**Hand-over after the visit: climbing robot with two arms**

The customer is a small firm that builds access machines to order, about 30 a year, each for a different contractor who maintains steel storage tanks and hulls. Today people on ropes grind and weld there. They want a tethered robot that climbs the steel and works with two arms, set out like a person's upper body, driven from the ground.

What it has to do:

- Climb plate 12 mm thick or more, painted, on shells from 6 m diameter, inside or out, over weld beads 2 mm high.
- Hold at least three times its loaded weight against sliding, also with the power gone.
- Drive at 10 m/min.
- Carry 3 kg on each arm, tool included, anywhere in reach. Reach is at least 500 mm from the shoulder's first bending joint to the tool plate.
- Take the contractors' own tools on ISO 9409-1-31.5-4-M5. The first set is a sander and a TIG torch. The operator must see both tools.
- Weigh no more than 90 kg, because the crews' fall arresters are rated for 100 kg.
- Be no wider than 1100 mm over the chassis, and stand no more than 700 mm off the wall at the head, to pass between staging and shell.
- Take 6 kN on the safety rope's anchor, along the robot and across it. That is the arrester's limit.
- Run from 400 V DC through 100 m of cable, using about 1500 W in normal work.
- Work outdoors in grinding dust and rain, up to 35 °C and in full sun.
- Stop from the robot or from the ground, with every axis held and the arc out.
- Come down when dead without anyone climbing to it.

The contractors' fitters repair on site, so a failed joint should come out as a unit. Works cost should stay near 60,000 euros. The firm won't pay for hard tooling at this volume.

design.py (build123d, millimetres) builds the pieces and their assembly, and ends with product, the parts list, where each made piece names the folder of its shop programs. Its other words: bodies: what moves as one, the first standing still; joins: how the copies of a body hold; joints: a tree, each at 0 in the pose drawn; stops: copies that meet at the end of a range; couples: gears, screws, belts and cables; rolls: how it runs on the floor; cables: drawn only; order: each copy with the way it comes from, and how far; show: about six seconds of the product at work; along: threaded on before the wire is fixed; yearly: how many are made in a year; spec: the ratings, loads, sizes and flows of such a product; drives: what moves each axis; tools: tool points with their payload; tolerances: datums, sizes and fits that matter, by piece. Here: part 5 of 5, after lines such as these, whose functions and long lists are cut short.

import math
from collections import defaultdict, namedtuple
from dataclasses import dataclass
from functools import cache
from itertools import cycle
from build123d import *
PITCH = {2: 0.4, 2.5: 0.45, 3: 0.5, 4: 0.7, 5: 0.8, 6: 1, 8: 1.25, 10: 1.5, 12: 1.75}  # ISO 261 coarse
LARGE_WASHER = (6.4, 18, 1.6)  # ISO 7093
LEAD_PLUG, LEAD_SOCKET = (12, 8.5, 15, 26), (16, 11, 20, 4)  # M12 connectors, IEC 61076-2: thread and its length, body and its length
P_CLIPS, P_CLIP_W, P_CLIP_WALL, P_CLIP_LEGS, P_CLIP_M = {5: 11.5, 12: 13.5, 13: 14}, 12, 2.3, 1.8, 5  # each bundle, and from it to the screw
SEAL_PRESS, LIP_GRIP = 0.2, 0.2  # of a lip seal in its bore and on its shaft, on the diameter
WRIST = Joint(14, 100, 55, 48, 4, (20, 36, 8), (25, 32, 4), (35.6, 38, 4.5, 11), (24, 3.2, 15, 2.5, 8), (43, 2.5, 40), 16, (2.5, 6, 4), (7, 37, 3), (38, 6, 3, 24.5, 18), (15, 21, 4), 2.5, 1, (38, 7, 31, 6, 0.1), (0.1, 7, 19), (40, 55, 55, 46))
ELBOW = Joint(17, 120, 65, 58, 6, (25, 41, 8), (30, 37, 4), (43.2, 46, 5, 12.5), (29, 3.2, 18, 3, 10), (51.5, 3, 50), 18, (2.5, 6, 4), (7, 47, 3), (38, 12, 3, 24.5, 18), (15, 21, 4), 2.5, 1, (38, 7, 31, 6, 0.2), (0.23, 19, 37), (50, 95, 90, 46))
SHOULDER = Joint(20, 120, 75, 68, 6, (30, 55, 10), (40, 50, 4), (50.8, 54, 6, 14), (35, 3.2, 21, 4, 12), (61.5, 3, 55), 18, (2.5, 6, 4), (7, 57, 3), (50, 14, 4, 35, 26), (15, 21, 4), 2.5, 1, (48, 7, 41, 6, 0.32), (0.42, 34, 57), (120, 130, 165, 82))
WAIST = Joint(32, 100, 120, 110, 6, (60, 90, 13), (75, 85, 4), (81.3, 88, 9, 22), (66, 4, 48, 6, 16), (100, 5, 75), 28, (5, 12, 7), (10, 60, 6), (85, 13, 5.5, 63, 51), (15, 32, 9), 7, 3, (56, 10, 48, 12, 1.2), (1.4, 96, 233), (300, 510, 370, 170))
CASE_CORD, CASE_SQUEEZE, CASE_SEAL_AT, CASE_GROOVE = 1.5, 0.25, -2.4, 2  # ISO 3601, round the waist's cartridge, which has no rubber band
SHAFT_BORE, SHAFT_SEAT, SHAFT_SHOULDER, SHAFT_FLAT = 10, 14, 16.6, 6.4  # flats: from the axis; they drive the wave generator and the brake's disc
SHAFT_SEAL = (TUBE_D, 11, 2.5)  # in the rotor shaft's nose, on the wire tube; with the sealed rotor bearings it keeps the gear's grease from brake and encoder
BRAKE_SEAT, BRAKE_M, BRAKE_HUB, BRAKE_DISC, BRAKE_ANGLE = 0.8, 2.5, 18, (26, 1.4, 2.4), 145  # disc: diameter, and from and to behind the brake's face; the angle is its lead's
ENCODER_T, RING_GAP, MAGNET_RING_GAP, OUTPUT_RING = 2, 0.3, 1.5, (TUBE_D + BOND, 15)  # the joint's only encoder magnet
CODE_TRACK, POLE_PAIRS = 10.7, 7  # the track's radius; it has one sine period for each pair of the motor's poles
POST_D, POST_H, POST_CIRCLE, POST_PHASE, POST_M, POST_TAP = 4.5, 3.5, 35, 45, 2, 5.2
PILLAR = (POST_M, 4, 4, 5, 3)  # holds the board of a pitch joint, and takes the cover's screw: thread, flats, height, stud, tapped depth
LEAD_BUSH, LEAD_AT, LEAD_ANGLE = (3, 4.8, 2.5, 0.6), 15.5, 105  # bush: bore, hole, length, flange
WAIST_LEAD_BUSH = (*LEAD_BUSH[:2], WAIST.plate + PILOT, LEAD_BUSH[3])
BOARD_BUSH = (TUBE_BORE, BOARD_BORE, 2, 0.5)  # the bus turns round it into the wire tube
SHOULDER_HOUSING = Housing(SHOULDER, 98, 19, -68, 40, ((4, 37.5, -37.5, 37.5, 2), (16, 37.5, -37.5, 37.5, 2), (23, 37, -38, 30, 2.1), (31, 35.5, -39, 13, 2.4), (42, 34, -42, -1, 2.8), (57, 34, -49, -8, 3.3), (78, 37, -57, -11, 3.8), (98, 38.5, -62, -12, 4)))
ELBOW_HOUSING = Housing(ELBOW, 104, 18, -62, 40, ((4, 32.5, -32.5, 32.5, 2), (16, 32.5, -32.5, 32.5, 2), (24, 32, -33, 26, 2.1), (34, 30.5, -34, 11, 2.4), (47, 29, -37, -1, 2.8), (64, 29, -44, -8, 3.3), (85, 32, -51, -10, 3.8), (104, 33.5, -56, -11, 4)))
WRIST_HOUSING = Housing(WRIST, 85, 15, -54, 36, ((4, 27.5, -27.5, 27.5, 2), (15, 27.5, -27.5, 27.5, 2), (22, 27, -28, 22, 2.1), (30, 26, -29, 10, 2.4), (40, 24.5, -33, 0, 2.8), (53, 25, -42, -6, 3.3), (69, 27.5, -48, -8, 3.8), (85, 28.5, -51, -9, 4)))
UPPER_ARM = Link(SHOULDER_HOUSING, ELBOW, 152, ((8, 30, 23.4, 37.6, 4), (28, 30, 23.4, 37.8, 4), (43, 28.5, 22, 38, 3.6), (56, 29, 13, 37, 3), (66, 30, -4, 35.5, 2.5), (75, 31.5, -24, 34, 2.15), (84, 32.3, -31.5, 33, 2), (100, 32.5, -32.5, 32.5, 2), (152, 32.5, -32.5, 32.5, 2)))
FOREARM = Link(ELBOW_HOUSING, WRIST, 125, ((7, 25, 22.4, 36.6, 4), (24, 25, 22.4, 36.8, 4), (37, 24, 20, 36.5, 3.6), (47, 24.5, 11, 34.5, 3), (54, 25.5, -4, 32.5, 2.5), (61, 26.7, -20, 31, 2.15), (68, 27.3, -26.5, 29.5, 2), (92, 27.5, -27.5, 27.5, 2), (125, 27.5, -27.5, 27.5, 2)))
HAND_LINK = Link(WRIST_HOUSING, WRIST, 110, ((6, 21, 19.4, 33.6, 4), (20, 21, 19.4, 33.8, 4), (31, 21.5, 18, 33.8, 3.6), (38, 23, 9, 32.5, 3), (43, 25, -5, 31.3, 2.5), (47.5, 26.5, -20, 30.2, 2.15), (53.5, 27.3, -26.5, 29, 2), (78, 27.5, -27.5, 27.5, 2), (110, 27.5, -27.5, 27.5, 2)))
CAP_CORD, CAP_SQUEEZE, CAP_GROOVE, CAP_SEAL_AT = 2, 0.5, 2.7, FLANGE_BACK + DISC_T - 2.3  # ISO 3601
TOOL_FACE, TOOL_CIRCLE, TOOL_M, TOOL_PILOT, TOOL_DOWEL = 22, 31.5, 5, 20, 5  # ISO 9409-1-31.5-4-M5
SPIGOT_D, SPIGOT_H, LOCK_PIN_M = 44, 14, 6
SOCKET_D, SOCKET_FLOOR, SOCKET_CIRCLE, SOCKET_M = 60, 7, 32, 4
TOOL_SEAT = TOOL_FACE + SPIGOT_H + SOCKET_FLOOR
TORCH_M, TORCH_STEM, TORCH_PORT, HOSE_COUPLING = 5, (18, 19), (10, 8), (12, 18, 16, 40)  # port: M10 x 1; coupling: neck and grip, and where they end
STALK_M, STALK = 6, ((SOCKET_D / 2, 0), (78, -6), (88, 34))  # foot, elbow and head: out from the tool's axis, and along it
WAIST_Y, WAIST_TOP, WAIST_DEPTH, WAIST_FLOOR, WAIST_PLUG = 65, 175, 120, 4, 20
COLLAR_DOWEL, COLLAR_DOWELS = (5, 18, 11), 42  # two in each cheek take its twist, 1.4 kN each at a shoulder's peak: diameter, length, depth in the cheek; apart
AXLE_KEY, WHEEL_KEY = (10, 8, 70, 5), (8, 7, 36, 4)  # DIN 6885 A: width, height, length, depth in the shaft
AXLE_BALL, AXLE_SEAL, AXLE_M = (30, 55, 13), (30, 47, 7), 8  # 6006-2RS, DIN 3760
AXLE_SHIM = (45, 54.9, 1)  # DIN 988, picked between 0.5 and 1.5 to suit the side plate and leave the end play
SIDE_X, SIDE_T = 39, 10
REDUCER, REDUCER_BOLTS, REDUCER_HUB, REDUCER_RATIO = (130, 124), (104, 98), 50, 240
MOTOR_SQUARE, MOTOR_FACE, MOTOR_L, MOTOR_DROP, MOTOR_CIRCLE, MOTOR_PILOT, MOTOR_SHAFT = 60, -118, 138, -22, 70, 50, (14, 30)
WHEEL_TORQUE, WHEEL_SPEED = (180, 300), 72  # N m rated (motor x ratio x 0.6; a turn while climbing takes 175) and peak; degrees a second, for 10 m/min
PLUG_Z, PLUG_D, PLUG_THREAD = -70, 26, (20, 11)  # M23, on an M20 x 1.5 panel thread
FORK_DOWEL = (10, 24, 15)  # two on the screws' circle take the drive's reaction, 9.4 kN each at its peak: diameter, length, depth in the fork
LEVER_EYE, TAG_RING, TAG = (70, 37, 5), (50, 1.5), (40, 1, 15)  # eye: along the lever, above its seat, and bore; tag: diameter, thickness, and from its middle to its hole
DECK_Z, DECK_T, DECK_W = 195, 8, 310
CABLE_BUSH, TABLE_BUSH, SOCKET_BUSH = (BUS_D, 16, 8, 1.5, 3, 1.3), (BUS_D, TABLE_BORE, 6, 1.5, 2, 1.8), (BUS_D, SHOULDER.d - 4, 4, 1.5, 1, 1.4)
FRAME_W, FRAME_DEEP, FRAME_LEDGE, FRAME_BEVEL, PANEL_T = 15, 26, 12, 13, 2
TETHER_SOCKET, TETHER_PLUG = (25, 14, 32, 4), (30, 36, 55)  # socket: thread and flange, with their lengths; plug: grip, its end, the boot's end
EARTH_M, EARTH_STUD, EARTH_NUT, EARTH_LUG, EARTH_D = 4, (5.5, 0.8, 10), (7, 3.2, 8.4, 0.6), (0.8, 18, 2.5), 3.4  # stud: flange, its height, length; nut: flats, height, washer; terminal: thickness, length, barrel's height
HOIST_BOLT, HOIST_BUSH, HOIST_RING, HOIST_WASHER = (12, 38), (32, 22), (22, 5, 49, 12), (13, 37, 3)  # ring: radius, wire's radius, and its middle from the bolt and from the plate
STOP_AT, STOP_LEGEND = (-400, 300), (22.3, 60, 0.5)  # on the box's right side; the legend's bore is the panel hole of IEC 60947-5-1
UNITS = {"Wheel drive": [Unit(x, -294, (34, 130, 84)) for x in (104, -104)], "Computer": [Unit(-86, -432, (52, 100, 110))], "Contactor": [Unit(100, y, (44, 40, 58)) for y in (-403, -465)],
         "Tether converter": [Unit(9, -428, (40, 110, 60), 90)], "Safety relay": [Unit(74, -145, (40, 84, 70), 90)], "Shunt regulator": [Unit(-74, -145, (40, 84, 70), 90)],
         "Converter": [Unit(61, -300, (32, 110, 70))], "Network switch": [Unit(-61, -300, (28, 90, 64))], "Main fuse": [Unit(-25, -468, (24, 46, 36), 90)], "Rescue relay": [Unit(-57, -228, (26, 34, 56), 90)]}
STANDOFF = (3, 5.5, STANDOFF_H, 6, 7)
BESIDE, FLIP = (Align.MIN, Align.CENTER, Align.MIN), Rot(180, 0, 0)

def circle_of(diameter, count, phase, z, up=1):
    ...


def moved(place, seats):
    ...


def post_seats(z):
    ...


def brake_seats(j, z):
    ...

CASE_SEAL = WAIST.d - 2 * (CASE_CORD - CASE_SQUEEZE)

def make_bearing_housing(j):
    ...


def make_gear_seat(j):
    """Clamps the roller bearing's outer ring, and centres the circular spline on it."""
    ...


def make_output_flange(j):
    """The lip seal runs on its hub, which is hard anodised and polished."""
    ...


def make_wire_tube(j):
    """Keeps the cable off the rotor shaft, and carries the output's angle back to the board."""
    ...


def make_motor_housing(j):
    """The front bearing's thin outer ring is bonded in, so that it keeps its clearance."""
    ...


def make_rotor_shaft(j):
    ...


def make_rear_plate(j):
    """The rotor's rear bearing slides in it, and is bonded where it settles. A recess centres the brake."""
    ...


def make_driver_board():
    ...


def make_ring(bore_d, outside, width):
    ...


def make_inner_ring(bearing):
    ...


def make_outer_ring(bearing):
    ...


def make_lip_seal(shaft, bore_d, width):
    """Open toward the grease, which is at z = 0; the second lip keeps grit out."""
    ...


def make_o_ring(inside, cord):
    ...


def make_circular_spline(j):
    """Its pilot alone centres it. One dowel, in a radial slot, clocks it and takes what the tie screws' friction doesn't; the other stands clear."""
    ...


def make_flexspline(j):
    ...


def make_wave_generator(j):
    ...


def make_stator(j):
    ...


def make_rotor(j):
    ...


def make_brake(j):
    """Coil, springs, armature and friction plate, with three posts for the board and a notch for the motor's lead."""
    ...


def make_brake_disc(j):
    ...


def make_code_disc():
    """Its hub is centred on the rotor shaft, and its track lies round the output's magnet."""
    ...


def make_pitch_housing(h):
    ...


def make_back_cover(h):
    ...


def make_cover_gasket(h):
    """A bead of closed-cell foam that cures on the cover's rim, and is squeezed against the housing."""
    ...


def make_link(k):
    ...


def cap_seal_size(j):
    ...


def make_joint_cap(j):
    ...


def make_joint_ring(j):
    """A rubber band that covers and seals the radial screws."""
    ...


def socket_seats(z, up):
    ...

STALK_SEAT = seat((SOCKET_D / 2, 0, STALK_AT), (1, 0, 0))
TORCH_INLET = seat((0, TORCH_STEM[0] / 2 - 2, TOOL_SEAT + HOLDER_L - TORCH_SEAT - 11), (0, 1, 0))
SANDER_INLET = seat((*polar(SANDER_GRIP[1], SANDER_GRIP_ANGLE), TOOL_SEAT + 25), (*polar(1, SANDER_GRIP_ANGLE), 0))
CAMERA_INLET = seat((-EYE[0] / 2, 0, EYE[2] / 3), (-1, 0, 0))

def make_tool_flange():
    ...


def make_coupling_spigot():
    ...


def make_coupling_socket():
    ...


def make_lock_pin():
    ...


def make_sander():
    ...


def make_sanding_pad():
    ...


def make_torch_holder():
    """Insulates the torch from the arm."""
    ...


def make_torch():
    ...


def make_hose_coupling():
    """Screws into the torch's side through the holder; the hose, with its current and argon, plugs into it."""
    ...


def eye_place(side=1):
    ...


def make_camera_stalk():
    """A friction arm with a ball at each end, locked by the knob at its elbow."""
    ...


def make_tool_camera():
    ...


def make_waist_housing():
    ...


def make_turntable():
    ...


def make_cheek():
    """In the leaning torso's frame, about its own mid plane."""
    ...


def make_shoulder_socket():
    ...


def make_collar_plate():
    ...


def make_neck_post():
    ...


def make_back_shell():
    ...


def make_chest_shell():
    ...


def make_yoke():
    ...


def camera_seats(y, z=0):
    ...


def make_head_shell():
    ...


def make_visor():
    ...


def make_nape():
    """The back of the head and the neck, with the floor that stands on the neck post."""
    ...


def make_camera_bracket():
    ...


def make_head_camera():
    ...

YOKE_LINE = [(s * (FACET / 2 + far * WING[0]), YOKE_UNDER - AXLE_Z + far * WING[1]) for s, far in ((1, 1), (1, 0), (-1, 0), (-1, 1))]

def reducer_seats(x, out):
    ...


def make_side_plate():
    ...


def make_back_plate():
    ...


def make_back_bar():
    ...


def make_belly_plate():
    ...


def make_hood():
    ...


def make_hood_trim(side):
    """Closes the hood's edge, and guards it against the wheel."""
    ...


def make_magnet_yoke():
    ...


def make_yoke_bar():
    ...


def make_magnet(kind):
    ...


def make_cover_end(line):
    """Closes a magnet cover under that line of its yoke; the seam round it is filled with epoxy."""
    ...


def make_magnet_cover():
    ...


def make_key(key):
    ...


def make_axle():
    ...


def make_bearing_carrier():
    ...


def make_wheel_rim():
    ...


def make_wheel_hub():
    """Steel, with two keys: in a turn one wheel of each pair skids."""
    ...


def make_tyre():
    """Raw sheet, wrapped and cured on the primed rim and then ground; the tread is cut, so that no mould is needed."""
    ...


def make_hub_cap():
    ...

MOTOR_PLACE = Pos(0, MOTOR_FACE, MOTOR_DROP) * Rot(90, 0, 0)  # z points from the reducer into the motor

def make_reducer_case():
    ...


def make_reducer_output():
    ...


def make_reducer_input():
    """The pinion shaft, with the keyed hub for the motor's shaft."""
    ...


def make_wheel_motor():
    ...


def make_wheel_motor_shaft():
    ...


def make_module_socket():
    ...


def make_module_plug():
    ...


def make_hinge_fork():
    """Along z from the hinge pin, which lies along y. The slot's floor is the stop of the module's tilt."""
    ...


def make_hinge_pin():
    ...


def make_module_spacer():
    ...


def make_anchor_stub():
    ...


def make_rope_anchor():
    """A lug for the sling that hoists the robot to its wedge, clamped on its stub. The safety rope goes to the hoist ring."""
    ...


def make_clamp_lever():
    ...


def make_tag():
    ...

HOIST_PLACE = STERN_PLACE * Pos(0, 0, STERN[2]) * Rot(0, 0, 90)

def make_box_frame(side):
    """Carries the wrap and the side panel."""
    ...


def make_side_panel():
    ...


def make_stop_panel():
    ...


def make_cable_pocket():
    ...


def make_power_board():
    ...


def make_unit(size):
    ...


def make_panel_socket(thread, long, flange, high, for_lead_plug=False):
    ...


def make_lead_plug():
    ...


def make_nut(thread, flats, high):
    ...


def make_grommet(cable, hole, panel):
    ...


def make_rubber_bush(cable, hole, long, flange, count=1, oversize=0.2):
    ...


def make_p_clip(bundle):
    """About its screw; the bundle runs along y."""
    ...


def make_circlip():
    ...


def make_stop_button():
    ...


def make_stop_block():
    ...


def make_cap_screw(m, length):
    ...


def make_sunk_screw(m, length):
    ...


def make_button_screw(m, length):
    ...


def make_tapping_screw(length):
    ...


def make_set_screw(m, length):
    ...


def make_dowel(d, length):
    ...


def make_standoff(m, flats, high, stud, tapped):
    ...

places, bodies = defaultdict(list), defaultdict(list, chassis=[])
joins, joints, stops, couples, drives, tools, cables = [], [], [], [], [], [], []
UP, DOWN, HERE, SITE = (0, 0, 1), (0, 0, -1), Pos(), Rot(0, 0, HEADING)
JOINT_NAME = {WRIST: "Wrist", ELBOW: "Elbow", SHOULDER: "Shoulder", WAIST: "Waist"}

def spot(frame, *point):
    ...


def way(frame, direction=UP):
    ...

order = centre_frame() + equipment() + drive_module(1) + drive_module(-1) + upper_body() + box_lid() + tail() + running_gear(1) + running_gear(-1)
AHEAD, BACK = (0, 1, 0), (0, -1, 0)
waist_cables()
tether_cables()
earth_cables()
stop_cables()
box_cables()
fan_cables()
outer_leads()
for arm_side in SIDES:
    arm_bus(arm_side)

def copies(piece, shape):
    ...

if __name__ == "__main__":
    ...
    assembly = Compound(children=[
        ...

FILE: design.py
        *copies("Side panel", make_side_panel()),  # Side panel
        *copies("Stop panel", make_stop_panel()),  # Stop panel
        *copies("Cable pocket", make_cable_pocket()),  # Cable pocket
        *copies("Power board", make_power_board()),  # Power board
        *copies("Standoff", make_standoff(*STANDOFF)),  # Standoff
        *copies("Stop button", make_stop_button()),  # Stop button
        *copies("Stop legend", make_ring(*STOP_LEGEND)),  # Stop legend
        *copies("Stop contact block", make_stop_block()),  # Stop contact block
        *copies("Right box frame", make_box_frame(1)),  # Right box frame
        *copies("Left box frame", make_box_frame(-1)),  # Left box frame
        *copies("Camera socket", make_panel_socket(*LEAD_SOCKET, True)),  # Camera socket

        *copies("Sander socket", make_panel_socket(*LEAD_SOCKET, True)),  # Sander socket
        *copies("Camera plug", make_lead_plug()),  # Camera plug
        *copies("Sander plug", make_lead_plug()),  # Sander plug
        *copies("Pocket socket nut", make_nut(LEAD_SOCKET[0], 19, 4)),  # Pocket socket nut
        *copies("Grommet", make_grommet(10, 16, PANEL_T)),  # Grommet
        *copies("Wheel drive", make_unit(UNITS["Wheel drive"][0].size)),  # Wheel drive
        *copies("Computer", make_unit(UNITS["Computer"][0].size)),  # Computer
        *copies("Contactor", make_unit(UNITS["Contactor"][0].size)),  # Contactor
        *copies("Converter", make_unit(UNITS["Converter"][0].size)),  # Converter
        *copies("Tether converter", make_unit(UNITS["Tether converter"][0].size)),  # Tether converter
        *copies("Safety relay", make_unit(UNITS["Safety relay"][0].size)),  # Safety relay
        *copies("Shunt regulator", make_unit(UNITS["Shunt regulator"][0].size)),  # Shunt regulator
        *copies("Network switch", make_unit(UNITS["Network switch"][0].size)),  # Network switch
        *copies("Main fuse", make_unit(UNITS["Main fuse"][0].size)),  # Main fuse
        *copies("Rescue relay", make_unit(UNITS["Rescue relay"][0].size)),  # Rescue relay
        *copies("Side plate", make_side_plate()),  # Side plate
        *copies("Back plate", make_back_plate()),  # Back plate
        *copies("Back bar", make_back_bar()),  # Back bar
        *copies("Belly plate", make_belly_plate()),  # Belly plate
        *copies("Hood", make_hood()),  # Hood
        *copies("Magnet yoke", make_magnet_yoke()),  # Magnet yoke
        *copies("Magnet cover", make_magnet_cover()),  # Magnet cover
        *copies("Magnet cover end", make_cover_end(YOKE_LINE)),  # Magnet cover end
        *copies("Axle", make_axle()),  # Axle
        *copies("Bearing carrier", make_bearing_carrier()),  # Bearing carrier
        *copies("Wheel rim", make_wheel_rim()),  # Wheel rim
        *copies("Wheel hub", make_wheel_hub()),  # Wheel hub
        *copies("Tyre", make_tyre()),  # Tyre
        *copies("Hub cap", make_hub_cap()),  # Hub cap
        *copies("Hinge fork", make_hinge_fork()),  # Hinge fork
        *copies("Module spacer", make_module_spacer()),  # Module spacer
        *copies("Anchor stub", make_anchor_stub()),  # Anchor stub
        *copies("Rope anchor", make_rope_anchor()),  # Rope anchor
        *copies("Clamp lever", make_clamp_lever()),  # Clamp lever
        *copies("Tag ring", make_o_ring(*TAG_RING)),  # Tag ring
        *copies("Tag", make_tag()),  # Tag
        *copies("Module socket", make_module_socket()),  # Module socket
        *copies("Module plug", make_module_plug()),  # Module plug
        *copies("Wheel motor", make_wheel_motor()),  # Wheel motor
        *copies("Wheel motor shaft", make_wheel_motor_shaft()),  # Wheel motor shaft
        *copies("Right hood trim", make_hood_trim(1)),  # Right hood trim
        *copies("Left hood trim", make_hood_trim(-1)),  # Left hood trim
        *copies("Magnet", make_magnet("Magnet")),  # Magnet
        *copies("South magnet", make_magnet("South magnet")),  # South magnet
        *copies("Cross magnet", make_magnet("Cross magnet")),  # Cross magnet
        *copies("Yoke bar", make_yoke_bar()),  # Yoke bar
        *copies("Circlip", make_circlip()),  # Circlip
        *copies("Socket nut", make_nut(PLUG_THREAD[0], 24, 4)),  # Socket nut
        *copies("Wheel reducer case", make_reducer_case()),  # Wheel reducer case
        *copies("Wheel reducer output", make_reducer_output()),  # Wheel reducer output
        *copies("Wheel reducer input", make_reducer_input()),  # Wheel reducer input
        *copies("Reducer key", make_key(AXLE_KEY)),  # Reducer key
        *copies("Wheel key", make_key(WHEEL_KEY)),  # Wheel key
        *copies("Axle bearing outer ring", make_outer_ring(AXLE_BALL)),  # Axle bearing outer ring
        *copies("Axle bearing inner ring", make_inner_ring(AXLE_BALL)),  # Axle bearing inner ring
        *copies("Axle seal", make_ring(AXLE_SEAL[0], AXLE_SEAL[1] + SEAL_PRESS, AXLE_SEAL[2])),  # Axle seal
        *copies("Axle shim", make_ring(*AXLE_SHIM)),  # Axle shim
        *copies("Hinge pin", make_hinge_pin()),  # Hinge pin
        *copies("Waist housing", make_waist_housing()),  # Waist housing
        *copies("Turntable", make_turntable()),  # Turntable
        *copies("Cheek", make_cheek()),  # Cheek
        *copies("Shoulder socket", make_shoulder_socket()),  # Shoulder socket
        *copies("Collar plate", make_collar_plate()),  # Collar plate
        *copies("Neck post", make_neck_post()),  # Neck post
        *copies("Back shell", make_back_shell()),  # Back shell
        *copies("Chest shell", make_chest_shell()),  # Chest shell
        *copies("Yoke", make_yoke()),  # Yoke
        *copies("Nape", make_nape()),  # Nape
        *copies("Head shell", make_head_shell()),  # Head shell
        *copies("Visor", make_visor()),  # Visor
        *copies("Head camera", make_head_camera()),  # Head camera
        *copies("Camera bracket", make_camera_bracket()),  # Camera bracket
        *copies("Wrist bearing housing", make_bearing_housing(WRIST)),  # Wrist bearing housing
        *copies("Wrist gear seat", make_gear_seat(WRIST)),  # Wrist gear seat
        *copies("Wrist output flange", make_output_flange(WRIST)),  # Wrist output flange
        *copies("Wrist wire tube", make_wire_tube(WRIST)),  # Wrist wire tube
        *copies("Wrist motor housing", make_motor_housing(WRIST)),  # Wrist motor housing
        *copies("Wrist rotor shaft", make_rotor_shaft(WRIST)),  # Wrist rotor shaft
        *copies("Wrist rear plate", make_rear_plate(WRIST)),  # Wrist rear plate
        *copies("Wrist output seal", make_lip_seal(*WRIST.seal)),  # Wrist output seal
        *copies("Wrist circular spline", make_circular_spline(WRIST)),  # Wrist circular spline
        *copies("Wrist flexspline", make_flexspline(WRIST)),  # Wrist flexspline
        *copies("Wrist wave generator", make_wave_generator(WRIST)),  # Wrist wave generator
        *copies("Wrist stator", make_stator(WRIST)),  # Wrist stator
        *copies("Wrist rotor", make_rotor(WRIST)),  # Wrist rotor
        *copies("Wrist brake", make_brake(WRIST)),  # Wrist brake
        *copies("Wrist brake disc", make_brake_disc(WRIST)),  # Wrist brake disc
        *copies("Wrist roller bearing outer ring", make_outer_ring(WRIST.roller)),  # Wrist roller bearing outer ring
        *copies("Wrist roller bearing inner ring", make_inner_ring(WRIST.roller)),  # Wrist roller bearing inner ring
        *copies("Elbow bearing housing", make_bearing_housing(ELBOW)),  # Elbow bearing housing
        *copies("Elbow gear seat", make_gear_seat(ELBOW)),  # Elbow gear seat
        *copies("Elbow output flange", make_output_flange(ELBOW)),  # Elbow output flange
        *copies("Elbow wire tube", make_wire_tube(ELBOW)),  # Elbow wire tube
        *copies("Elbow motor housing", make_motor_housing(ELBOW)),  # Elbow motor housing
        *copies("Elbow rotor shaft", make_rotor_shaft(ELBOW)),  # Elbow rotor shaft
        *copies("Elbow rear plate", make_rear_plate(ELBOW)),  # Elbow rear plate
        *copies("Elbow output seal", make_lip_seal(*ELBOW.seal)),  # Elbow output seal
        *copies("Elbow circular spline", make_circular_spline(ELBOW)),  # Elbow circular spline
        *copies("Elbow flexspline", make_flexspline(ELBOW)),  # Elbow flexspline
        *copies("Elbow wave generator", make_wave_generator(ELBOW)),  # Elbow wave generator
        *copies("Elbow stator", make_stator(ELBOW)),  # Elbow stator
        *copies("Elbow rotor", make_rotor(ELBOW)),  # Elbow rotor
        *copies("Elbow brake", make_brake(ELBOW)),  # Elbow brake
        *copies("Elbow brake disc", make_brake_disc(ELBOW)),  # Elbow brake disc
        *copies("Elbow roller bearing outer ring", make_outer_ring(ELBOW.roller)),  # Elbow roller bearing outer ring
        *copies("Elbow roller bearing inner ring", make_inner_ring(ELBOW.roller)),  # Elbow roller bearing inner ring
        *copies("Shoulder bearing housing", make_bearing_housing(SHOULDER)),  # Shoulder bearing housing
        *copies("Shoulder gear seat", make_gear_seat(SHOULDER)),  # Shoulder gear seat
        *copies("Shoulder output flange", make_output_flange(SHOULDER)),  # Shoulder output flange
        *copies("Shoulder wire tube", make_wire_tube(SHOULDER)),  # Shoulder wire tube
        *copies("Shoulder motor housing", make_motor_housing(SHOULDER)),  # Shoulder motor housing
        *copies("Shoulder rotor shaft", make_rotor_shaft(SHOULDER)),  # Shoulder rotor shaft
        *copies("Shoulder rear plate", make_rear_plate(SHOULDER)),  # Shoulder rear plate
        *copies("Shoulder output seal", make_lip_seal(*SHOULDER.seal)),  # Shoulder output seal
        *copies("Shoulder circular spline", make_circular_spline(SHOULDER)),  # Shoulder circular spline
        *copies("Shoulder flexspline", make_flexspline(SHOULDER)),  # Shoulder flexspline
        *copies("Shoulder wave generator", make_wave_generator(SHOULDER)),  # Shoulder wave generator
        *copies("Shoulder stator", make_stator(SHOULDER)),  # Shoulder stator
        *copies("Shoulder rotor", make_rotor(SHOULDER)),  # Shoulder rotor
        *copies("Shoulder brake", make_brake(SHOULDER)),  # Shoulder brake
        *copies("Shoulder brake disc", make_brake_disc(SHOULDER)),  # Shoulder brake disc
        *copies("Shoulder roller bearing outer ring", make_outer_ring(SHOULDER.roller)),  # Shoulder roller bearing outer ring
        *copies("Shoulder roller bearing inner ring", make_inner_ring(SHOULDER.roller)),  # Shoulder roller bearing inner ring
        *copies("Waist bearing housing", make_bearing_housing(WAIST)),  # Waist bearing housing
        *copies("Waist gear seat", make_gear_seat(WAIST)),  # Waist gear seat
        *copies("Waist output flange", make_output_flange(WAIST)),  # Waist output flange
        *copies("Waist wire tube", make_wire_tube(WAIST)),  # Waist wire tube
        *copies("Waist motor housing", make_motor_housing(WAIST)),  # Waist motor housing
        *copies("Waist rotor shaft", make_rotor_shaft(WAIST)),  # Waist rotor shaft
        *copies("Waist rear plate", make_rear_plate(WAIST)),  # Waist rear plate
        *copies("Waist output seal", make_lip_seal(*WAIST.seal)),  # Waist output seal
        *copies("Waist circular spline", make_circular_spline(WAIST)),  # Waist circular spline
        *copies("Waist flexspline", make_flexspline(WAIST)),  # Waist flexspline
        *copies("Waist wave generator", make_wave_generator(WAIST)),  # Waist wave generator
        *copies("Waist stator", make_stator(WAIST)),  # Waist stator
        *copies("Waist rotor", make_rotor(WAIST)),  # Waist rotor
        *copies("Waist brake", make_brake(WAIST)),  # Waist brake
        *copies("Waist brake disc", make_brake_disc(WAIST)),  # Waist brake disc
        *copies("Waist roller bearing outer ring", make_outer_ring(WAIST.roller)),  # Waist roller bearing outer ring
        *copies("Waist roller bearing inner ring", make_inner_ring(WAIST.roller)),  # Waist roller bearing inner ring
        *copies("Rotor bearing outer ring", make_outer_ring(WRIST.ball)),  # Rotor bearing outer ring
        *copies("Rotor bearing inner ring", make_inner_ring(WRIST.ball)),  # Rotor bearing inner ring
        *copies("Waist rotor bearing outer ring", make_outer_ring(WAIST.ball)),  # Waist rotor bearing outer ring
        *copies("Waist rotor bearing inner ring", make_inner_ring(WAIST.ball)),  # Waist rotor bearing inner ring
        *copies("Shaft seal", make_lip_seal(*SHAFT_SEAL)),  # Shaft seal
        *copies("Waist case seal", make_o_ring(CASE_SEAL, CASE_CORD)),  # Waist case seal
        *copies("Driver board", make_driver_board()),  # Driver board
        *copies("Board bush", make_rubber_bush(*BOARD_BUSH)),  # Board bush
        *copies("Board pillar", make_standoff(*PILLAR)),  # Board pillar
        *copies("Dowel 2.5x16", make_dowel(2.5, 16)),  # Dowel 2.5x16
        *copies("Dowel 3x18", make_dowel(3, 18)),  # Dowel 3x18
        *copies("Dowel 5x18", make_dowel(*COLLAR_DOWEL[:2])),  # Dowel 5x18
        *copies("Dowel 10x24", make_dowel(*FORK_DOWEL[:2])),  # Dowel 10x24
        *copies("Dowel 5x28", make_dowel(5, 28)),  # Dowel 5x28
        *copies("Code disc", make_code_disc()),  # Code disc
        *copies("Output encoder ring", make_ring(*OUTPUT_RING, ENCODER_T)),  # Output encoder ring
        *copies("Shoulder housing", make_pitch_housing(SHOULDER_HOUSING)),  # Shoulder housing
        *copies("Shoulder back cover", make_back_cover(SHOULDER_HOUSING)),  # Shoulder back cover
        *copies("Shoulder cover gasket", make_cover_gasket(SHOULDER_HOUSING)),  # Shoulder cover gasket
        *copies("Shoulder cap", make_joint_cap(SHOULDER)),  # Shoulder cap
        *copies("Shoulder cap seal", make_o_ring(cap_seal_size(SHOULDER), CAP_CORD)),  # Shoulder cap seal
        *copies("Shoulder red ring", make_joint_ring(SHOULDER)),  # Shoulder red ring
        *copies("Elbow housing", make_pitch_housing(ELBOW_HOUSING)),  # Elbow housing
        *copies("Elbow back cover", make_back_cover(ELBOW_HOUSING)),  # Elbow back cover
        *copies("Elbow cover gasket", make_cover_gasket(ELBOW_HOUSING)),  # Elbow cover gasket
        *copies("Elbow cap", make_joint_cap(ELBOW)),  # Elbow cap
        *copies("Elbow cap seal", make_o_ring(cap_seal_size(ELBOW), CAP_CORD)),  # Elbow cap seal
        *copies("Elbow red ring", make_joint_ring(ELBOW)),  # Elbow red ring
        *copies("Wrist housing", make_pitch_housing(WRIST_HOUSING)),  # Wrist housing
        *copies("Wrist back cover", make_back_cover(WRIST_HOUSING)),  # Wrist back cover
        *copies("Wrist cover gasket", make_cover_gasket(WRIST_HOUSING)),  # Wrist cover gasket
        *copies("Wrist cap", make_joint_cap(WRIST)),  # Wrist cap
        *copies("Wrist cap seal", make_o_ring(cap_seal_size(WRIST), CAP_CORD)),  # Wrist cap seal
        *copies("Wrist red ring", make_joint_ring(WRIST)),  # Wrist red ring
        *copies("Shoulder black ring", make_joint_ring(SHOULDER)),  # Shoulder black ring
        *copies("Upper arm", make_link(UPPER_ARM)),  # Upper arm
        *copies("Forearm", make_link(FOREARM)),  # Forearm
        *copies("Hand link", make_link(HAND_LINK)),  # Hand link
        *copies("Tool flange", make_tool_flange()),  # Tool flange
        *copies("Coupling spigot", make_coupling_spigot()),  # Coupling spigot
        *copies("Coupling socket", make_coupling_socket()),  # Coupling socket
        *copies("Lock pin", make_lock_pin()),  # Lock pin
        *copies("Sander", make_sander()),  # Sander
        *copies("Sanding pad", make_sanding_pad()),  # Sanding pad
        *copies("Torch holder", make_torch_holder()),  # Torch holder
        *copies("Torch", make_torch()),  # Torch
        *copies("Hose coupling", make_hose_coupling()),  # Hose coupling
        *copies("Camera stalk", make_camera_stalk()),  # Camera stalk
        *copies("Tool camera", make_tool_camera()),  # Tool camera
        *copies("Lead bush", make_rubber_bush(*LEAD_BUSH)),  # Lead bush
        *copies("Waist lead bush", make_rubber_bush(*WAIST_LEAD_BUSH)),  # Waist lead bush
        *copies("Fan lead bush", make_rubber_bush(*LEAD_BUSH[:2], DECK_T, LEAD_BUSH[3])),  # Fan lead bush
        *copies("Cable bush", make_rubber_bush(*CABLE_BUSH)),  # Cable bush
        *copies("Turntable bush", make_rubber_bush(*TABLE_BUSH)),  # Turntable bush
        *copies("Shoulder bush", make_rubber_bush(*SOCKET_BUSH)),  # Shoulder bush
        *copies("Blanking plug", make_rubber_bush(0, WAIST_PLUG, WAIST_FLOOR, CABLE_BUSH[3])),  # Blanking plug
        *copies("P-clip 5", make_p_clip(5)),  # P-clip 5
        *copies("P-clip 12", make_p_clip(12)),  # P-clip 12
        *copies("P-clip 13", make_p_clip(13)),  # P-clip 13
        *copies("Large washer", make_ring(*LARGE_WASHER)),  # Large washer
        *copies("Bright screw M4x8", make_cap_screw(4, 8)),  # Bright screw M4x8
        *copies("Bright screw M4x60", make_cap_screw(4, 60)),  # Bright screw M4x60
        *copies("Bright screw M5x16", make_cap_screw(5, 16)),  # Bright screw M5x16
        *copies("Bright screw M8x25", make_cap_screw(8, 25)),  # Bright screw M8x25
        *copies("Bright screw M8x130", make_cap_screw(8, 130)),  # Bright screw M8x130
        *copies("Button screw M3x8", make_button_screw(3, 8)),  # Button screw M3x8
        *copies("Button screw M4x10", make_button_screw(4, 10)),  # Button screw M4x10
        *copies("Cap screw M2x4", make_cap_screw(2, 4)),  # Cap screw M2x4
        *copies("Cap screw M2x6", make_cap_screw(2, 6)),  # Cap screw M2x6
        *copies("Cap screw M2.5x8", make_cap_screw(2.5, 8)),  # Cap screw M2.5x8
        *copies("Cap screw M2.5x40", make_cap_screw(2.5, 40)),  # Cap screw M2.5x40
        *copies("Cap screw M3x6", make_cap_screw(3, 6)),  # Cap screw M3x6
        *copies("Cap screw M3x10", make_cap_screw(3, 10)),  # Cap screw M3x10
        *copies("Cap screw M3x50", make_cap_screw(3, 50)),  # Cap screw M3x50
        *copies("Cap screw M3x55", make_cap_screw(3, 55)),  # Cap screw M3x55
        *copies("Cap screw M4x10", make_cap_screw(4, 10)),  # Cap screw M4x10
        *copies("Cap screw M4x12", make_cap_screw(4, 12)),  # Cap screw M4x12
        *copies("Cap screw M4x16", make_cap_screw(4, 16)),  # Cap screw M4x16
        *copies("Cap screw M4x25", make_cap_screw(4, 25)),  # Cap screw M4x25
        *copies("Cap screw M5x10", make_cap_screw(5, 10)),  # Cap screw M5x10
        *copies("Cap screw M5x16", make_cap_screw(5, 16)),  # Cap screw M5x16
        *copies("Cap screw M5x30", make_cap_screw(5, 30)),  # Cap screw M5x30
        *copies("Cap screw M5x75", make_cap_screw(5, 75)),  # Cap screw M5x75
        *copies("Cap screw M6x12", make_cap_screw(6, 12)),  # Cap screw M6x12
        *copies("Cap screw M6x16", make_cap_screw(6, 16)),  # Cap screw M6x16
        *copies("Cap screw M6x20", make_cap_screw(6, 20)),  # Cap screw M6x20
        *copies("Cap screw M8x20", make_cap_screw(8, 20)),  # Cap screw M8x20
        *copies("Cap screw M8x25", make_cap_screw(8, 25)),  # Cap screw M8x25
        *copies("Cap screw M8x90", make_cap_screw(8, 90)),  # Cap screw M8x90
        *copies("Set screw M5x10", make_set_screw(5, 10)),  # Set screw M5x10
        *copies("Stainless screw M5x30", make_sunk_screw(5, 30)),  # Stainless screw M5x30
        *copies("Sunk screw M2.5x6", make_sunk_screw(2.5, 6)),  # Sunk screw M2.5x6
        *copies("Sunk screw M2.5x12", make_sunk_screw(2.5, 12)),  # Sunk screw M2.5x12
        *copies("Sunk screw M3x10", make_sunk_screw(3, 10)),  # Sunk screw M3x10
        *copies("Sunk screw M4x16", make_sunk_screw(4, 16)),  # Sunk screw M4x16
        *copies("Sunk screw M5x12", make_sunk_screw(5, 12)),  # Sunk screw M5x12
        *copies("Sunk screw M5x25", make_sunk_screw(5, 25)),  # Sunk screw M5x25
        *copies("Sunk screw M6x20", make_sunk_screw(6, 20)),  # Sunk screw M6x20
        *copies("Sunk screw M8x30", make_sunk_screw(8, 30)),  # Sunk screw M8x30
        *copies("Tapping screw 2.9x9.5", make_tapping_screw(9.5)),  # Tapping screw 2.9x9.5
        *copies("Tapping screw 2.9x13", make_tapping_screw(13)),  # Tapping screw 2.9x13
        *copies("Tapping screw 2.9x16", make_tapping_screw(16)),  # Tapping screw 2.9x16
        *copies("Tapping screw 2.9x19", make_tapping_screw(19)),  # Tapping screw 2.9x19
    ])

# ================================================================ product

AL, HARD_AL, SHEET_AL, CAST_AL = "aluminium 6061-T6", "aluminium 7075-T6", "aluminium 5052-H32", "aluminium A356"
BLACK, ANODISED, HARD_COAT, WHITE, GREY, RED, BRIGHT = "#17181a paint", "#17181a anodised", "#55544e anodised", "#f1f0ec paint", "#76737f paint", "#c9372c paint", "aluminium"
STANDARDS = {"Cap": "ISO4762", "Bright": "ISO4762", "Sunk": "ISO10642", "Stainless": "ISO10642", "Button": "ISO7380", "Set": "ISO4026", "Tapping": "TAPPING"}


def made(material, finish, *names):
    return {name: {"folder": name.lower().replace(" ", "_"), "material": material, "finish": finish} for name in names}


def bought(name, material, finish, grams, **more):
    return {"bought": name, "material": material, "finish": finish, "grams": grams, **more}


def threads(seats, m, depth, male=False, pitch=None):
    return [{"male": male, "d": m, "pitch": pitch or PITCH[m], "from": list(s.position), "to": list((s * Pos(0, 0, -depth)).position)} for s in seats]


def rings(piece, name, grams=None):
    return {f"{piece} {ring} ring": bought(name, "bearing steel 100Cr6", "steel", round(share * grams, 1)) if grams else {"bought": name} for ring, share in (("outer", 0.6), ("inner", 0.4))}


def lip_seal(size, rubber, grams):
    return bought("thin rotary lip seal with a dust lip, shaft {:g}, bore {:g}, {:g} wide, {}".format(*size, rubber), f"rubber {rubber}", "black rubber", grams)


def cartridge_pieces(j):
    size, (roller, gears, motor, brake) = JOINT_NAME[j], j.grams
    gear_set = f"strain wave reducer, short cup component set size {j.size}, {j.ratio}:1, {j.torque[2]:g} N m peak"
    torque_motor = f"frameless torque motor {j.motor[0]} x {j.motor[1]}, bore {j.motor[4]}, {2 * POLE_PAIRS} poles, {j.torque[0]:g} N m, 48 V"
    disc_brake = f"thin spring-applied friction brake for robot joints {j.brake[0]} x {j.brake[1]}, bore {SHAFT_SEAT}, {j.brake[4]:g} N m, 48 V {7 if j is WAIST else 4} W, with encoder posts"
    return {**made(HARD_AL, BRIGHT, f"{size} gear seat"), **made(HARD_AL, HARD_COAT, f"{size} output flange"), **made(HARD_AL, WHITE if j is not WAIST else ANODISED, f"{size} bearing housing"),
            **made(AL, BRIGHT, f"{size} motor housing", f"{size} rear plate"), **made("stainless steel 304", "stainless steel", f"{size} wire tube"), **made("steel C45", "steel", f"{size} rotor shaft"),
            **rings(f"{size} roller bearing", "crossed roller bearing {} x {} x {}, split outer ring".format(*j.roller), roller), f"{size} output seal": lip_seal(j.seal, "NBR", round(0.1 * j.seal[0], 1)),
            **{f"{size} {part}": bought(gear_set, "alloy steel 42CrMo4", "steel", round(share * gears)) for part, share in (("circular spline", 0.5), ("flexspline", 0.2), ("wave generator", 0.3))},
            f"{size} stator": bought(torque_motor, "copper", "copper", round(0.78 * motor)), f"{size} rotor": bought(torque_motor, "neodymium", "nickel", round(0.22 * motor)),
            f"{size} brake": bought(disc_brake, "mild steel S235", "zinc steel", brake - 7, threads=threads(post_seats(j.board_front), POST_M, POST_TAP) + threads(brake_seats(j, j.brake_front), BRAKE_M, j.brake[1] - 2.5)),
            f"{size} brake disc": bought(disc_brake, "steel C45", "steel", 7), f"Dowel {j.ties[1]:g}x{j.dowel}": {"bought": f"ISO2338 {j.ties[1]:g}x{j.dowel}"}}


def magnet(poles):
    return bought(f"neodymium block magnet N48H, 120 x 25 x 25, with two countersunk holes, magnetised {poles}", "neodymium", "nickel", 550)


def pitch_seals(j):
    return {f"{JOINT_NAME[j]} cap seal": {"bought": f"ORING {cap_seal_size(j):g}x{CAP_CORD:g}"}, f"{JOINT_NAME[j]} cover gasket": bought("foam-in-place polyurethane gasket compound, a bead of 2 x 1.1", "foam", "#d8d7d3 plastic", 0.15)}


def pillar(m, flats, high, stud, tapped, grams):
    return bought(f"board pillar M{m}, {high} high, {flats:g} across flats, stud and tapped end", "brass C360", "brass", grams, threads=threads([HERE], m, stud, True) + threads([Pos(0, 0, high)], m, tapped))


WHEEL_REDUCER, WHEEL_SERVO = f"right-angle reducer, hypoid and planetary, not self-locking, hollow output 35, {REDUCER_RATIO}:1, {WHEEL_TORQUE[1]} N m peak, with a centring recess on each side", "servo motor 48 V 400 W, 60 flange, 1.27 N m, with encoder and 24 V spring brake"
ORBITAL_SANDER, STOP_SWITCH = "orbital sander for robots, brushless motor 48 V 250 W with its driver, CAN", "mushroom emergency stop switch 22 mm, 40 mm head, twist release, two normally closed contacts, IP65"
MODULE_CONNECTOR = "angled M23 hybrid socket on an M20 panel thread, with its plug, for power, brake and encoder, 20 A"
TETHER_CONNECTOR = "hybrid bayonet socket on an M25 panel thread, with its plug, IP67, for 600 V 16 A, earth, Ethernet and eight signal cores (stop loop, welder loop, rescue pair)"


def lead_connector(kind, coding):
    (plug, deep, *_), (thread, long, _, high) = LEAD_PLUG, LEAD_SOCKET
    return {f"{kind} plug": bought(f"moulded cable plug M12, {coding}, IP67", "PA6", "black plastic", 10, threads=threads([HERE], plug, deep, True, 1)),
            f"{kind} socket": bought(f"panel socket M12, {coding}, IP67, with its inner lead", "brass C360", "nickel", 18, threads=threads([HERE], thread, long, True, 1.5) + plug_thread(Pos(0, 0, high)))}


def plug_thread(inlet):
    return threads([inlet], LEAD_PLUG[0], LEAD_PLUG[1] + 1, False, 1)


def arms_at(right, left):
    return {f"{name} arm {n + 1}": angle for name, angles in (("right", right), ("left", left)) for n, angle in enumerate(angles)}


product = {
    "name": "Wall-climbing dual-arm robot",
    "yearly": 30,
    "pieces": {
        **made(AL, ANODISED, "Deck", "Keel", "Nose plate", "Cross beam", "Rail cap", "Tail plate", "Tail post", "Swivel housing", "Right caster leg", "Left caster leg", "Side plate", "Back plate", "Back bar",
               "Bearing carrier", "Hub cap", "Module spacer", "Rope anchor", "Waist housing", "Turntable", "Cheek", "Collar plate", "Neck post", "Yoke bar"),
        **made(HARD_AL, ANODISED, "Anchor stub"),
        **made(HARD_AL, BRIGHT, "Hinge fork", "Coupling spigot"),
        **made(AL, WHITE, "Shoulder socket", "Tool flange", "Coupling socket"),
        **made(SHEET_AL, GREY, "Box wrap", "Side panel", "Stop panel", "Hood"),
        **made(SHEET_AL, BLACK, "Belly plate"),
        **made(CAST_AL, WHITE, "Shoulder housing", "Elbow housing", "Wrist housing", "Upper arm", "Forearm", "Hand link"),
        **made(CAST_AL, BLACK, "Wheel rim"),
        **made("mild steel S235", BLACK, "Magnet yoke", "Tail yoke", "Rail"),
        **made("stainless steel 304", BLACK, "Magnet cover", "Tail cover", "Magnet cover end", "Tail cover end"),
        **made("steel C45", BLACK, "Wheel hub"),
        **made("stainless steel 304", "chrome", "Caster wheel"),
        **made("alloy steel 42CrMo4", "blackened steel", "Axle", "King pin", "Hinge pin"),
        **made("PA12", RED, "Right box frame", "Left box frame", "Right hood trim", "Left hood trim"),
        **made("PA12", WHITE, "Yoke", "Head shell", "Shoulder back cover", "Elbow back cover", "Wrist back cover"),
        **made("PA12", "#2b2c30 paint", "Back shell", "Chest shell"),
        **made("PA12", "#0b0c0e paint", "Nape", "Camera bracket", "Cable pocket", "Shoulder cap", "Elbow cap", "Wrist cap"),
        **made("resin", "#08090b plastic", "Visor"),
        **made("rubber NR", "black rubber", "Tyre"),
        **made("silicone", "#c9372c plastic", "Shoulder red ring", "Elbow red ring", "Wrist red ring"),
        "Shoulder black ring": {"folder": "shoulder_red_ring", "material": "silicone", "finish": "black rubber"},
        **made("phenolic laminate", "#9a7b62 plastic", "Torch holder"),
        **made("FR4", "green", "Driver board", "Power board"),
        **{name: entry for j in JOINT_NAME for name, entry in cartridge_pieces(j).items()},
        **made(AL, ANODISED, "Stern plate"),
        **made("aluminium 6063-T6", ANODISED, "Heat sink"),
        **rings("Rotor bearing", "sealed ball bearing 6702-2RS with C3 clearance, 15 x 21 x 4", 3.4), **rings("Waist rotor bearing", "sealed ball bearing 6002-2RS, 15 x 32 x 9", 30), **rings("Caster bearing", "BEARING 6202"),
        **rings("Axle bearing", "ball bearing 6006-2RS, 30 x 55 x 13", 116), **rings("Double-row bearing", "double-row ball bearing 4202-2RS, 15 x 35 x 14", 71),
        **pitch_seals(SHOULDER), **pitch_seals(ELBOW), **pitch_seals(WRIST),
        "Shaft seal": lip_seal(SHAFT_SEAL, "FKM", 0.2),
        "Waist case seal": {"bought": f"ORING {CASE_SEAL:g}x{CASE_CORD:g}"},
        "Code disc": bought(f"reflective encoder disc, 26 across, with a sine track of {POLE_PAIRS} periods, on a hub with a 14 bore", "aluminium 6061-T6", "chrome", 1.3),
        "Output encoder ring": bought("encoder ring magnet 15 x 8 x 2, neodymium, magnetised across", "neodymium", "nickel", 1.9),
        "Board bush": bought("flanged silicone bush for a 9 mm hole, 7 inside, 2 long", "silicone", "black rubber", 0.1),
        **{f"Dowel {d}x{length}": {"bought": f"ISO2338 {d}x{length}"} for d, length, _ in (COLLAR_DOWEL, FORK_DOWEL)},
        "Board pillar": pillar(*PILLAR, 0.5),
        "Wheel reducer case": bought(WHEEL_REDUCER, "aluminium A380", BLACK, 2400, threads=threads(reducer_seats(SIDE_X, 1) + reducer_seats(-SIDE_X, -1), 8, 18) + threads(moved(MOTOR_PLACE, circle_of(MOTOR_CIRCLE, 4, 45, 0)), 5, 12)),
        "Wheel reducer output": bought(WHEEL_REDUCER, "alloy steel 42CrMo4", "steel", 540),
        "Wheel reducer input": bought(WHEEL_REDUCER, "alloy steel 42CrMo4", "steel", 180),
        "Wheel motor": bought(WHEEL_SERVO, "aluminium A380", BLACK, 1430),
        "Wheel motor shaft": bought(WHEEL_SERVO, "steel C45", "steel", 360),
        "Reducer key": bought("parallel key DIN6885 A 10 x 8 x 70, steel C45", "steel C45", "steel", 43),
        "Wheel key": bought("parallel key DIN6885 A 8 x 7 x 36, steel C45", "steel C45", "steel", 15),
        "Axle seal": bought("DIN 3760 lip seal, shaft 30, bore 47, 7 wide", "rubber NBR", "black rubber", 12),
        "Axle shim": bought("shim ring DIN 988, 45 x 55, 0.5 to 1.5 thick", "spring steel", "steel", 6),
        "Magnet": magnet("along its holes, north on the countersunk face; holes 80 apart"),
        "South magnet": magnet("along its holes, south on the countersunk face; holes 60 apart"),
        "Cross magnet": magnet("across its holes, north away from one who sees the countersinks with the hole 15 from its end on the right; holes 70 apart"),
        "Module socket": bought(MODULE_CONNECTOR, "zinc", "nickel", 80, threads=threads([HERE], *PLUG_THREAD, True, 1.5)),
        "Socket nut": bought("gland lock nut M20 x 1.5", "brass C360", "nickel", 6, threads=threads([Pos(0, 0, 4)], PLUG_THREAD[0], 4, False, 1.5)),
        "Module plug": bought(MODULE_CONNECTOR, "PA6-GF30", "black plastic", 25),
        "Clamp lever": bought("adjustable clamping lever M8 x 50, lever 78 mm with an eye, zinc", "zinc", BLACK, 120, threads=threads([HERE], 8, 50, True)),
        "Tag ring": bought("wire key ring, 50 inside, 1.5 mm wire", "stainless steel 304", "stainless steel", 2.2),
        "Tag": bought("round identification tag 40 x 1", "aluminium 5052-H32", BRIGHT, 3.3),
        "Hinge bush": bought("wrapped bronze bush with a flange, bore 16, outside 18, 17 long", "phosphor bronze", "bronze", 9),
        "Rail plug": bought("rubber end plug for round tube 20 x 2", "rubber", "black rubber", 4),
        "Circlip": bought("shaft circlip DIN 471 16 x 1, groove 15.2 x 1.1", "spring steel", "blackened spring steel", 0.8),
        "Bore circlip": bought("bore circlip DIN 472 35 x 1.5, groove 37 x 1.6", "spring steel", "blackened spring steel", 3.3, flexible=True),
        "Tether socket": bought(TETHER_CONNECTOR, "zinc", "nickel", 55, threads=threads([HERE], *TETHER_SOCKET[:2], True, 1.5)),
        "Tether plug": bought(TETHER_CONNECTOR, "PA6-GF30", "black plastic", 60),
        "Tether socket nut": bought("gland lock nut M25 x 1.5", "brass C360", "nickel", 9, threads=threads([Pos(0, 0, 4)], TETHER_SOCKET[0], 4, False, 1.5)),

        "Earth terminal": bought("crimp ring terminal M4 for the earth wire, 1.5-2.5 mm2", "copper", "tin", 0.8),
        "Earth stud": bought("aluminium weld stud ISO 13918 PT, M4 x 10", SHEET_AL, BRIGHT, 0.4, threads=threads([Pos(0, 0, EARTH_STUD[2])], EARTH_M, EARTH_STUD[2] - EARTH_STUD[1], True)),
        "Earth nut": bought("nut M4 with a captive toothed washer", "mild steel S235", "zinc steel", 0.9, threads=threads([Pos(0, 0, EARTH_NUT[1] + EARTH_NUT[3])], EARTH_M, EARTH_NUT[1])),
        "Sink fan": bought("fan 24 V 4 W, 120 x 25, IP68, 130 m3/h free, with a speed signal", "PBT-GF30", "black plastic", 210),
        "Box fan": bought("fan 24 V 1.5 W, 50 x 15, 24 m3/h free, with a speed signal", "PBT-GF30", "black plastic", 28),
        "Fan guard": bought("wire finger guard for a 120 mm fan", "stainless steel 304", BLACK, 38),
        "Hoist ring": bought("swivel hoist ring M12 x 38, 1000 kg in every direction, EN 1677-1", "alloy steel 42CrMo4", BLACK, 340, threads=threads([HERE], *HOIST_BOLT, True)),
        "Hoist washer": bought("large washer ISO7093 M12, 37 x 3, zinc steel", "mild steel S235", "zinc steel", 22),
        "Hoist nut": {"bought": "ISO7040 M12"},
        **lead_connector("Camera", "D-coded for Ethernet"), **lead_connector("Sander", "hybrid for 6 A and data"),
        "Pocket socket nut": bought("gland lock nut M16 x 1.5", "PA6", "black plastic", 1, threads=threads([Pos(0, 0, 4)], LEAD_SOCKET[0], 4, False, 1.5)),
        "Grommet": bought("rubber grommet for a 16 mm hole, 16 x 10, 2 mm panel", "rubber", "black rubber", 2),
        "Blanking plug": bought("flanged rubber plug for a 20 mm hole, 4 long", "rubber", "black rubber", 2.5),
        **{piece: bought(f"slit rubber sealing bush for a {hole} mm hole, {long} long, for {count} x {d:g} mm cable", "rubber", "black rubber", grams)
           for piece, (d, hole, long, _, count, _), grams in (("Cable bush", CABLE_BUSH, 2.2), ("Turntable bush", TABLE_BUSH, 7), ("Shoulder bush", SOCKET_BUSH, 21))},
        "Lead bush": bought("flanged silicone bush for a 4.8 mm hole, 3 inside, 2.5 long", "silicone", "black rubber", 0.1),
        **dict.fromkeys(("Waist lead bush", "Fan lead bush"), bought("flanged silicone bush for a 4.8 mm hole, 3 inside, 8 long", "silicone", "black rubber", 0.15)),
        **{f"P-clip {bundle}": bought(f"rubber-lined steel cable clamp for a {bundle} mm bundle, 12 wide, M5", "zinc steel", "zinc steel", grams) for bundle, grams in zip(P_CLIPS, (4.5, 7, 7.5))},
        "Standoff": pillar(*STANDOFF, 2),
        "Stop button": bought(STOP_SWITCH, "PA6", "red plastic", 25),
        "Stop contact block": bought(STOP_SWITCH, "PA6", "black plastic", 35),
        "Stop legend": bought("yellow legend disc 60 for a 22 mm emergency stop", "PVC", "yellow plastic", 1.7),
        "Wheel drive": bought("servo drive 48 V, 12 A rated, 30 A peak, CAN, safe torque off, 24 V brake output, cooled through its foot", "aluminium 6063-T6", BLACK, 420),
        "Computer": bought("fanless computer 24 V 40 W with three CAN ports, digital inputs and outputs and a tilt sensor, cooled through its foot, for -25 to 70 C", "aluminium 6063-T6", BRIGHT, 850),
        "Contactor": bought("DC contactor 80 A, 24 V coil with suppressor, mirror contact", "PA6-GF30", "black plastic", 190),
        "Tether converter": bought("isolated DC-DC converter 400 V to 48 V, 3 kW, cooled through its foot, input fuse, touch-safe plugs", "aluminium 6063-T6", BRIGHT, 620),
        "Safety relay": bought("two-channel safety relay 24 V with three instant and four delayed contacts, for -25 to 65 C", "PA6", "yellow plastic", 250),
        "Main fuse": bought("bolt-down MIDI fuse 70 A 58 V in a covered holder with M5 studs", "PA6-GF30", "black plastic", 55),
        "Rescue relay": bought("relay with four change-over contacts 6 A and a 24 V coil with suppressor, in a socket with a retaining clip", "PA6", "grey plastic", 85),
        "Shunt regulator": bought("shunt regulator 53 V with its braking resistor, 250 W, cooled through its foot", "aluminium 6063-T6", BRIGHT, 380),
        "Converter": bought("DC-DC converter 48 V to 24 V, 120 W, cooled through its foot", "aluminium 6063-T6", BRIGHT, 380),
        "Network switch": bought("five-port Ethernet switch with power over Ethernet, 24 V, for -40 to 75 C", "aluminium 6063-T6", "dark grey paint", 220),
        "Head camera": bought("stereo depth camera 90 x 25 x 25, Ethernet, 4 W", "aluminium 6063-T6", BRIGHT, 75, threads=threads(camera_seats(0), 3, 6)),
        "Tool camera": bought("camera 40 x 40 x 30, Ethernet, 3 W", "aluminium 6063-T6", "#3a3b3e paint", 65, threads=threads([FLIP], STALK_M, 8) + plug_thread(CAMERA_INLET)),
        "Camera stalk": bought("friction arm 100 mm, M6 studs", "aluminium 6063-T6", BLACK, 95, threads=threads([STALK_SEAT, eye_place() * FLIP], STALK_M, 6, True)),
        "Lock pin": bought("locking pin with a knurled head and a threaded tip with a nylon locking patch, M6, 60 long", "stainless steel 304", "stainless steel", 26, threads=threads([Pos(0, 0, 12 - SOCKET_D)], LOCK_PIN_M, 12, True)),
        "Sander": bought(ORBITAL_SANDER, "aluminium A380", "#a3201f paint", 720, threads=threads(socket_seats(TOOL_SEAT, -1), SOCKET_M, 11) + plug_thread(SANDER_INLET)),
        "Sanding pad": bought(ORBITAL_SANDER, "PA6", "#d6d133 plastic", 110),
        "Torch": bought("machine TIG torch, straight neck, side entry, gas-cooled, 125 A", "copper", "#6b5d55 paint", 330, threads=threads([TORCH_INLET], TORCH_PORT[0], TORCH_PORT[1] + 1, False, 1)),
        "Hose coupling": bought("insulated quick coupling for TIG current and argon, 125 A, M10 x 1", "brass C360", "black plastic", 30, threads=threads([HERE], *TORCH_PORT, True, 1)),
        "Large washer": bought("large washer ISO7093 M6, 18 x 1.6, zinc steel", "mild steel S235", "zinc steel", 3),
        **{name: {"bought": f"{STANDARDS[name.split()[0]]} {name.split()[2]}", "finish": "stainless steel" if name.split()[0] in ("Bright", "Button", "Stainless") else "blackened steel"} for name in places if " screw " in name},
    },
    "bodies": dict(bodies),
    "joins": joins,  # every screw in metal is also set with threadlocker; the box's seams have a bead of sealant, which is not drawn
    "joints": joints,
    "stops": stops,
    "couples": couples,  # the circular splines are ordered with their rims turned down, drilled and slotted to suit the cartridges
    # These pairs are screwed together dry, their dowel holes reamed through both, and the plate's then opened to their slip fit; they are marked, and stay pairs.
    "tolerances": {"together": [["Collar plate", "Cheek"], ["Side plate", "Hinge fork"]]},
    "drives": drives,
    "tools": tools,
    "rolls": {"along": way(HERE, AHEAD), "wheels": [["right wheels", "Tyre-1"], ["left wheels", "Tyre-3"], ["right caster wheel", "Caster wheel-1"], ["left caster wheel", "Caster wheel-2"]]},
    # Rails
    #   400 V DC, 8 A: from the ground station by 100 m of tether (2.5 mm2 cores, 11 V lost; also earth, Ethernet, a stop loop, a welder loop and a rescue pair) to the tether converter.
    #     The station has the mains side, a breaker, an insulation monitor, the operator's stop button, a contactor in the welder's supply, and the rescue battery with its key switch.
    #   Earth: from the tether to the deck, and from there by a 2.5 mm2 strap each to the box's wrap and both its panels. Each wire has its own screw or stud, on bare metal.
    #   48 V, 62 A: from the tether converter, which isolates it, through the 70 A main fuse to the power board. Each pole is a single core of 10 mm2 (105 C, 90 A), on M5 studs (85 A); so are the contactors' wires.
    #   Drive rail, 48 V, 60 A: behind two contactors in series. It feeds each wheel drive (20 A fuse), each arm's bus (15 A), the waist's bus (7.5 A) and the sander (7.5 A). The fuses are rated for 58 V.
    #     The shunt regulator (10 A fuse) lies on this rail, so that it takes the braking energy with the contactors open too.
    #   Logic rail, 48 V, 5 A fuse: ahead of the contactors. It feeds the converter, and precharges the drive rail.
    #   24 V, 5 A: from the converter to the computer, the network switch, the safety relay, the contactors' coils and both fans. 12 V (25 mA, for the gates), 5 V (0.3 A) and 3.3 V from that: made on every driver board.
    #   Rescue, 24 V, 0.7 A: from the station's battery (2 A fuse) by the tether's 1 mm2 pair and the white leads. It pulls the rescue relay, which takes both wheel brakes off their drives and lays them on the pair,
    #     so that it needs neither converter, contactors, computer nor drives. It is keyed on only with the 400 V off and the rope taut; the robot then rolls with about 0.6 kN, and the brakes close when the key is let go.
    #     If the tether itself is cut, the same battery is taken up to the robot and plugged into each module's M23 socket.
    # Drives
    #   Arm and waist motors (4 A rated at most, 7.5 A peak): each on the bridge of its joint's driver board, by the three orange wires through the rear plate. With its losses an arm takes 14.7 A at rated torque and full speed, and 23 A at the peaks.
    #   Joint brakes (85 mA, the waist's 150): the coil on that board's brake output, by the blue lead. Without power its springs clamp the disc.
    #   Encoders: under each driver board three reflective sensors read the motor's code disc, and a magnetic chip the output's ring, without a lead.
    #   Joint buses (48 V and CAN, eight 0.25 mm2 thin-wall PTFE cores and a pair, loose in a braided sleeve that guards them in the castings): from the power board through the waist's wire tube,
    #     then from board to board through each joint's. Each is threaded with its contacts crimped on, gets its plugs' housings afterwards, and is staked to the board with silicone.
    #     Each pole has four cores and four 6.5 A contacts at every plug: 3.7 A each at the arm's load, 4.1 A at what its fuse bears for good, 5.8 A at the peak. CAN has a plug of its own on the driver boards.
    #     The last board's free CAN socket takes a 120 ohm plug, which is not drawn
    #   Wheel motors (11 A rated, 30 A peak), their encoders and spring brakes: on the wheel drives, by one hybrid cable to each module's M23 plug. The brakes' cores loop through the rescue relay's resting contacts.
    #   Sander (5 A): its own driver, by the cable from the pocket's socket through the torso and outside the right arm.
    #   Torch: argon and current by one hose from a welder on the ground. Its filler wire and the welder's return lead are not drawn
    #   Fans: on the converter, by the thin black leads; the computer watches their speed. At 1500 W the box holds 165 W. Fins and fan shed 8 W/K, frame and skin 5 W/K:
    #     the deck stands 13 K over the outside air, and the stirred air in the box at about 50 C on a 35 C day, or 58 C in full sun.
    # Sensors and stop
    #   Head camera and both tool cameras: Ethernet with power from the network switch. The visor passes infrared. Tilt sensor: in the computer. The computer's three CAN ports reach the power board by the green cable.
    #   Both contacts of the stop button and of the station's lie in the safety relay's two channels, by the yellow leads. The relay tells the computer at once, which ramps all axes down;
    #     0.5 s later it opens both contactors and the wheel drives' safe torque off. All brakes close, and the magnets hold. It reads the contactors' mirror contacts before a restart.
    #   Welder loop: from the station through the tether and two of the relay's instant contacts in series. It holds the contactor in the welder's supply in, so a stop, a loss of power or a cut tether
    #     puts the arc out and leaves the electrode dead before the arm is braked. The computer starts and ends the arc through the station, over Ethernet.
    # Each lead is a sheathed cable that holds all its cores, except the motors' phases, the earth wires and the 10 mm2 cores.
    "cables": cables,
    "order": order,
    "show": [{"move": {"roll": 200, **arms_at((18, -14, 10, 8, 10, -20, -90), (-18, -14, -10, 10, -10, 30, -60))}, "seconds": 1.6},
             {"move": {**arms_at((-13, 9, -8, 8, -20, -18, 0), (18, 10, -2, 17, -1, 28, 0)), "sanding pad": 360}, "seconds": 1.2},
             {"move": {"waist": 18, "sanding pad": 1440}, "seconds": 1, "steady": True},
             {"move": {"waist": -18, "sanding pad": 3240}, "seconds": 1.6, "steady": True},
             {"move": {"waist": 0, "roll": 100, **arms_at((10, 25, 20, -15, 0, -30, -180), (-8, 25, -20, -10, 0, 40, 90))}, "seconds": 1.4}],
    "spec": {"grams": 90000, "volts": 400, "watts": 1500, "mates": [[f"Tool flange-{n}", f"PCD {TOOL_CIRCLE}"] for n in (1, 2)],
             "loads": [{"on": "Hoist ring-1", "newtons": 6000, "way": way(HERE, pull), "at": spot(HOIST_PLACE, 0, 0, HOIST_RING[3])} for pull in (BACK, (-1, 0, 0))]},  # a fall arrester's limit, along the robot and across it
}
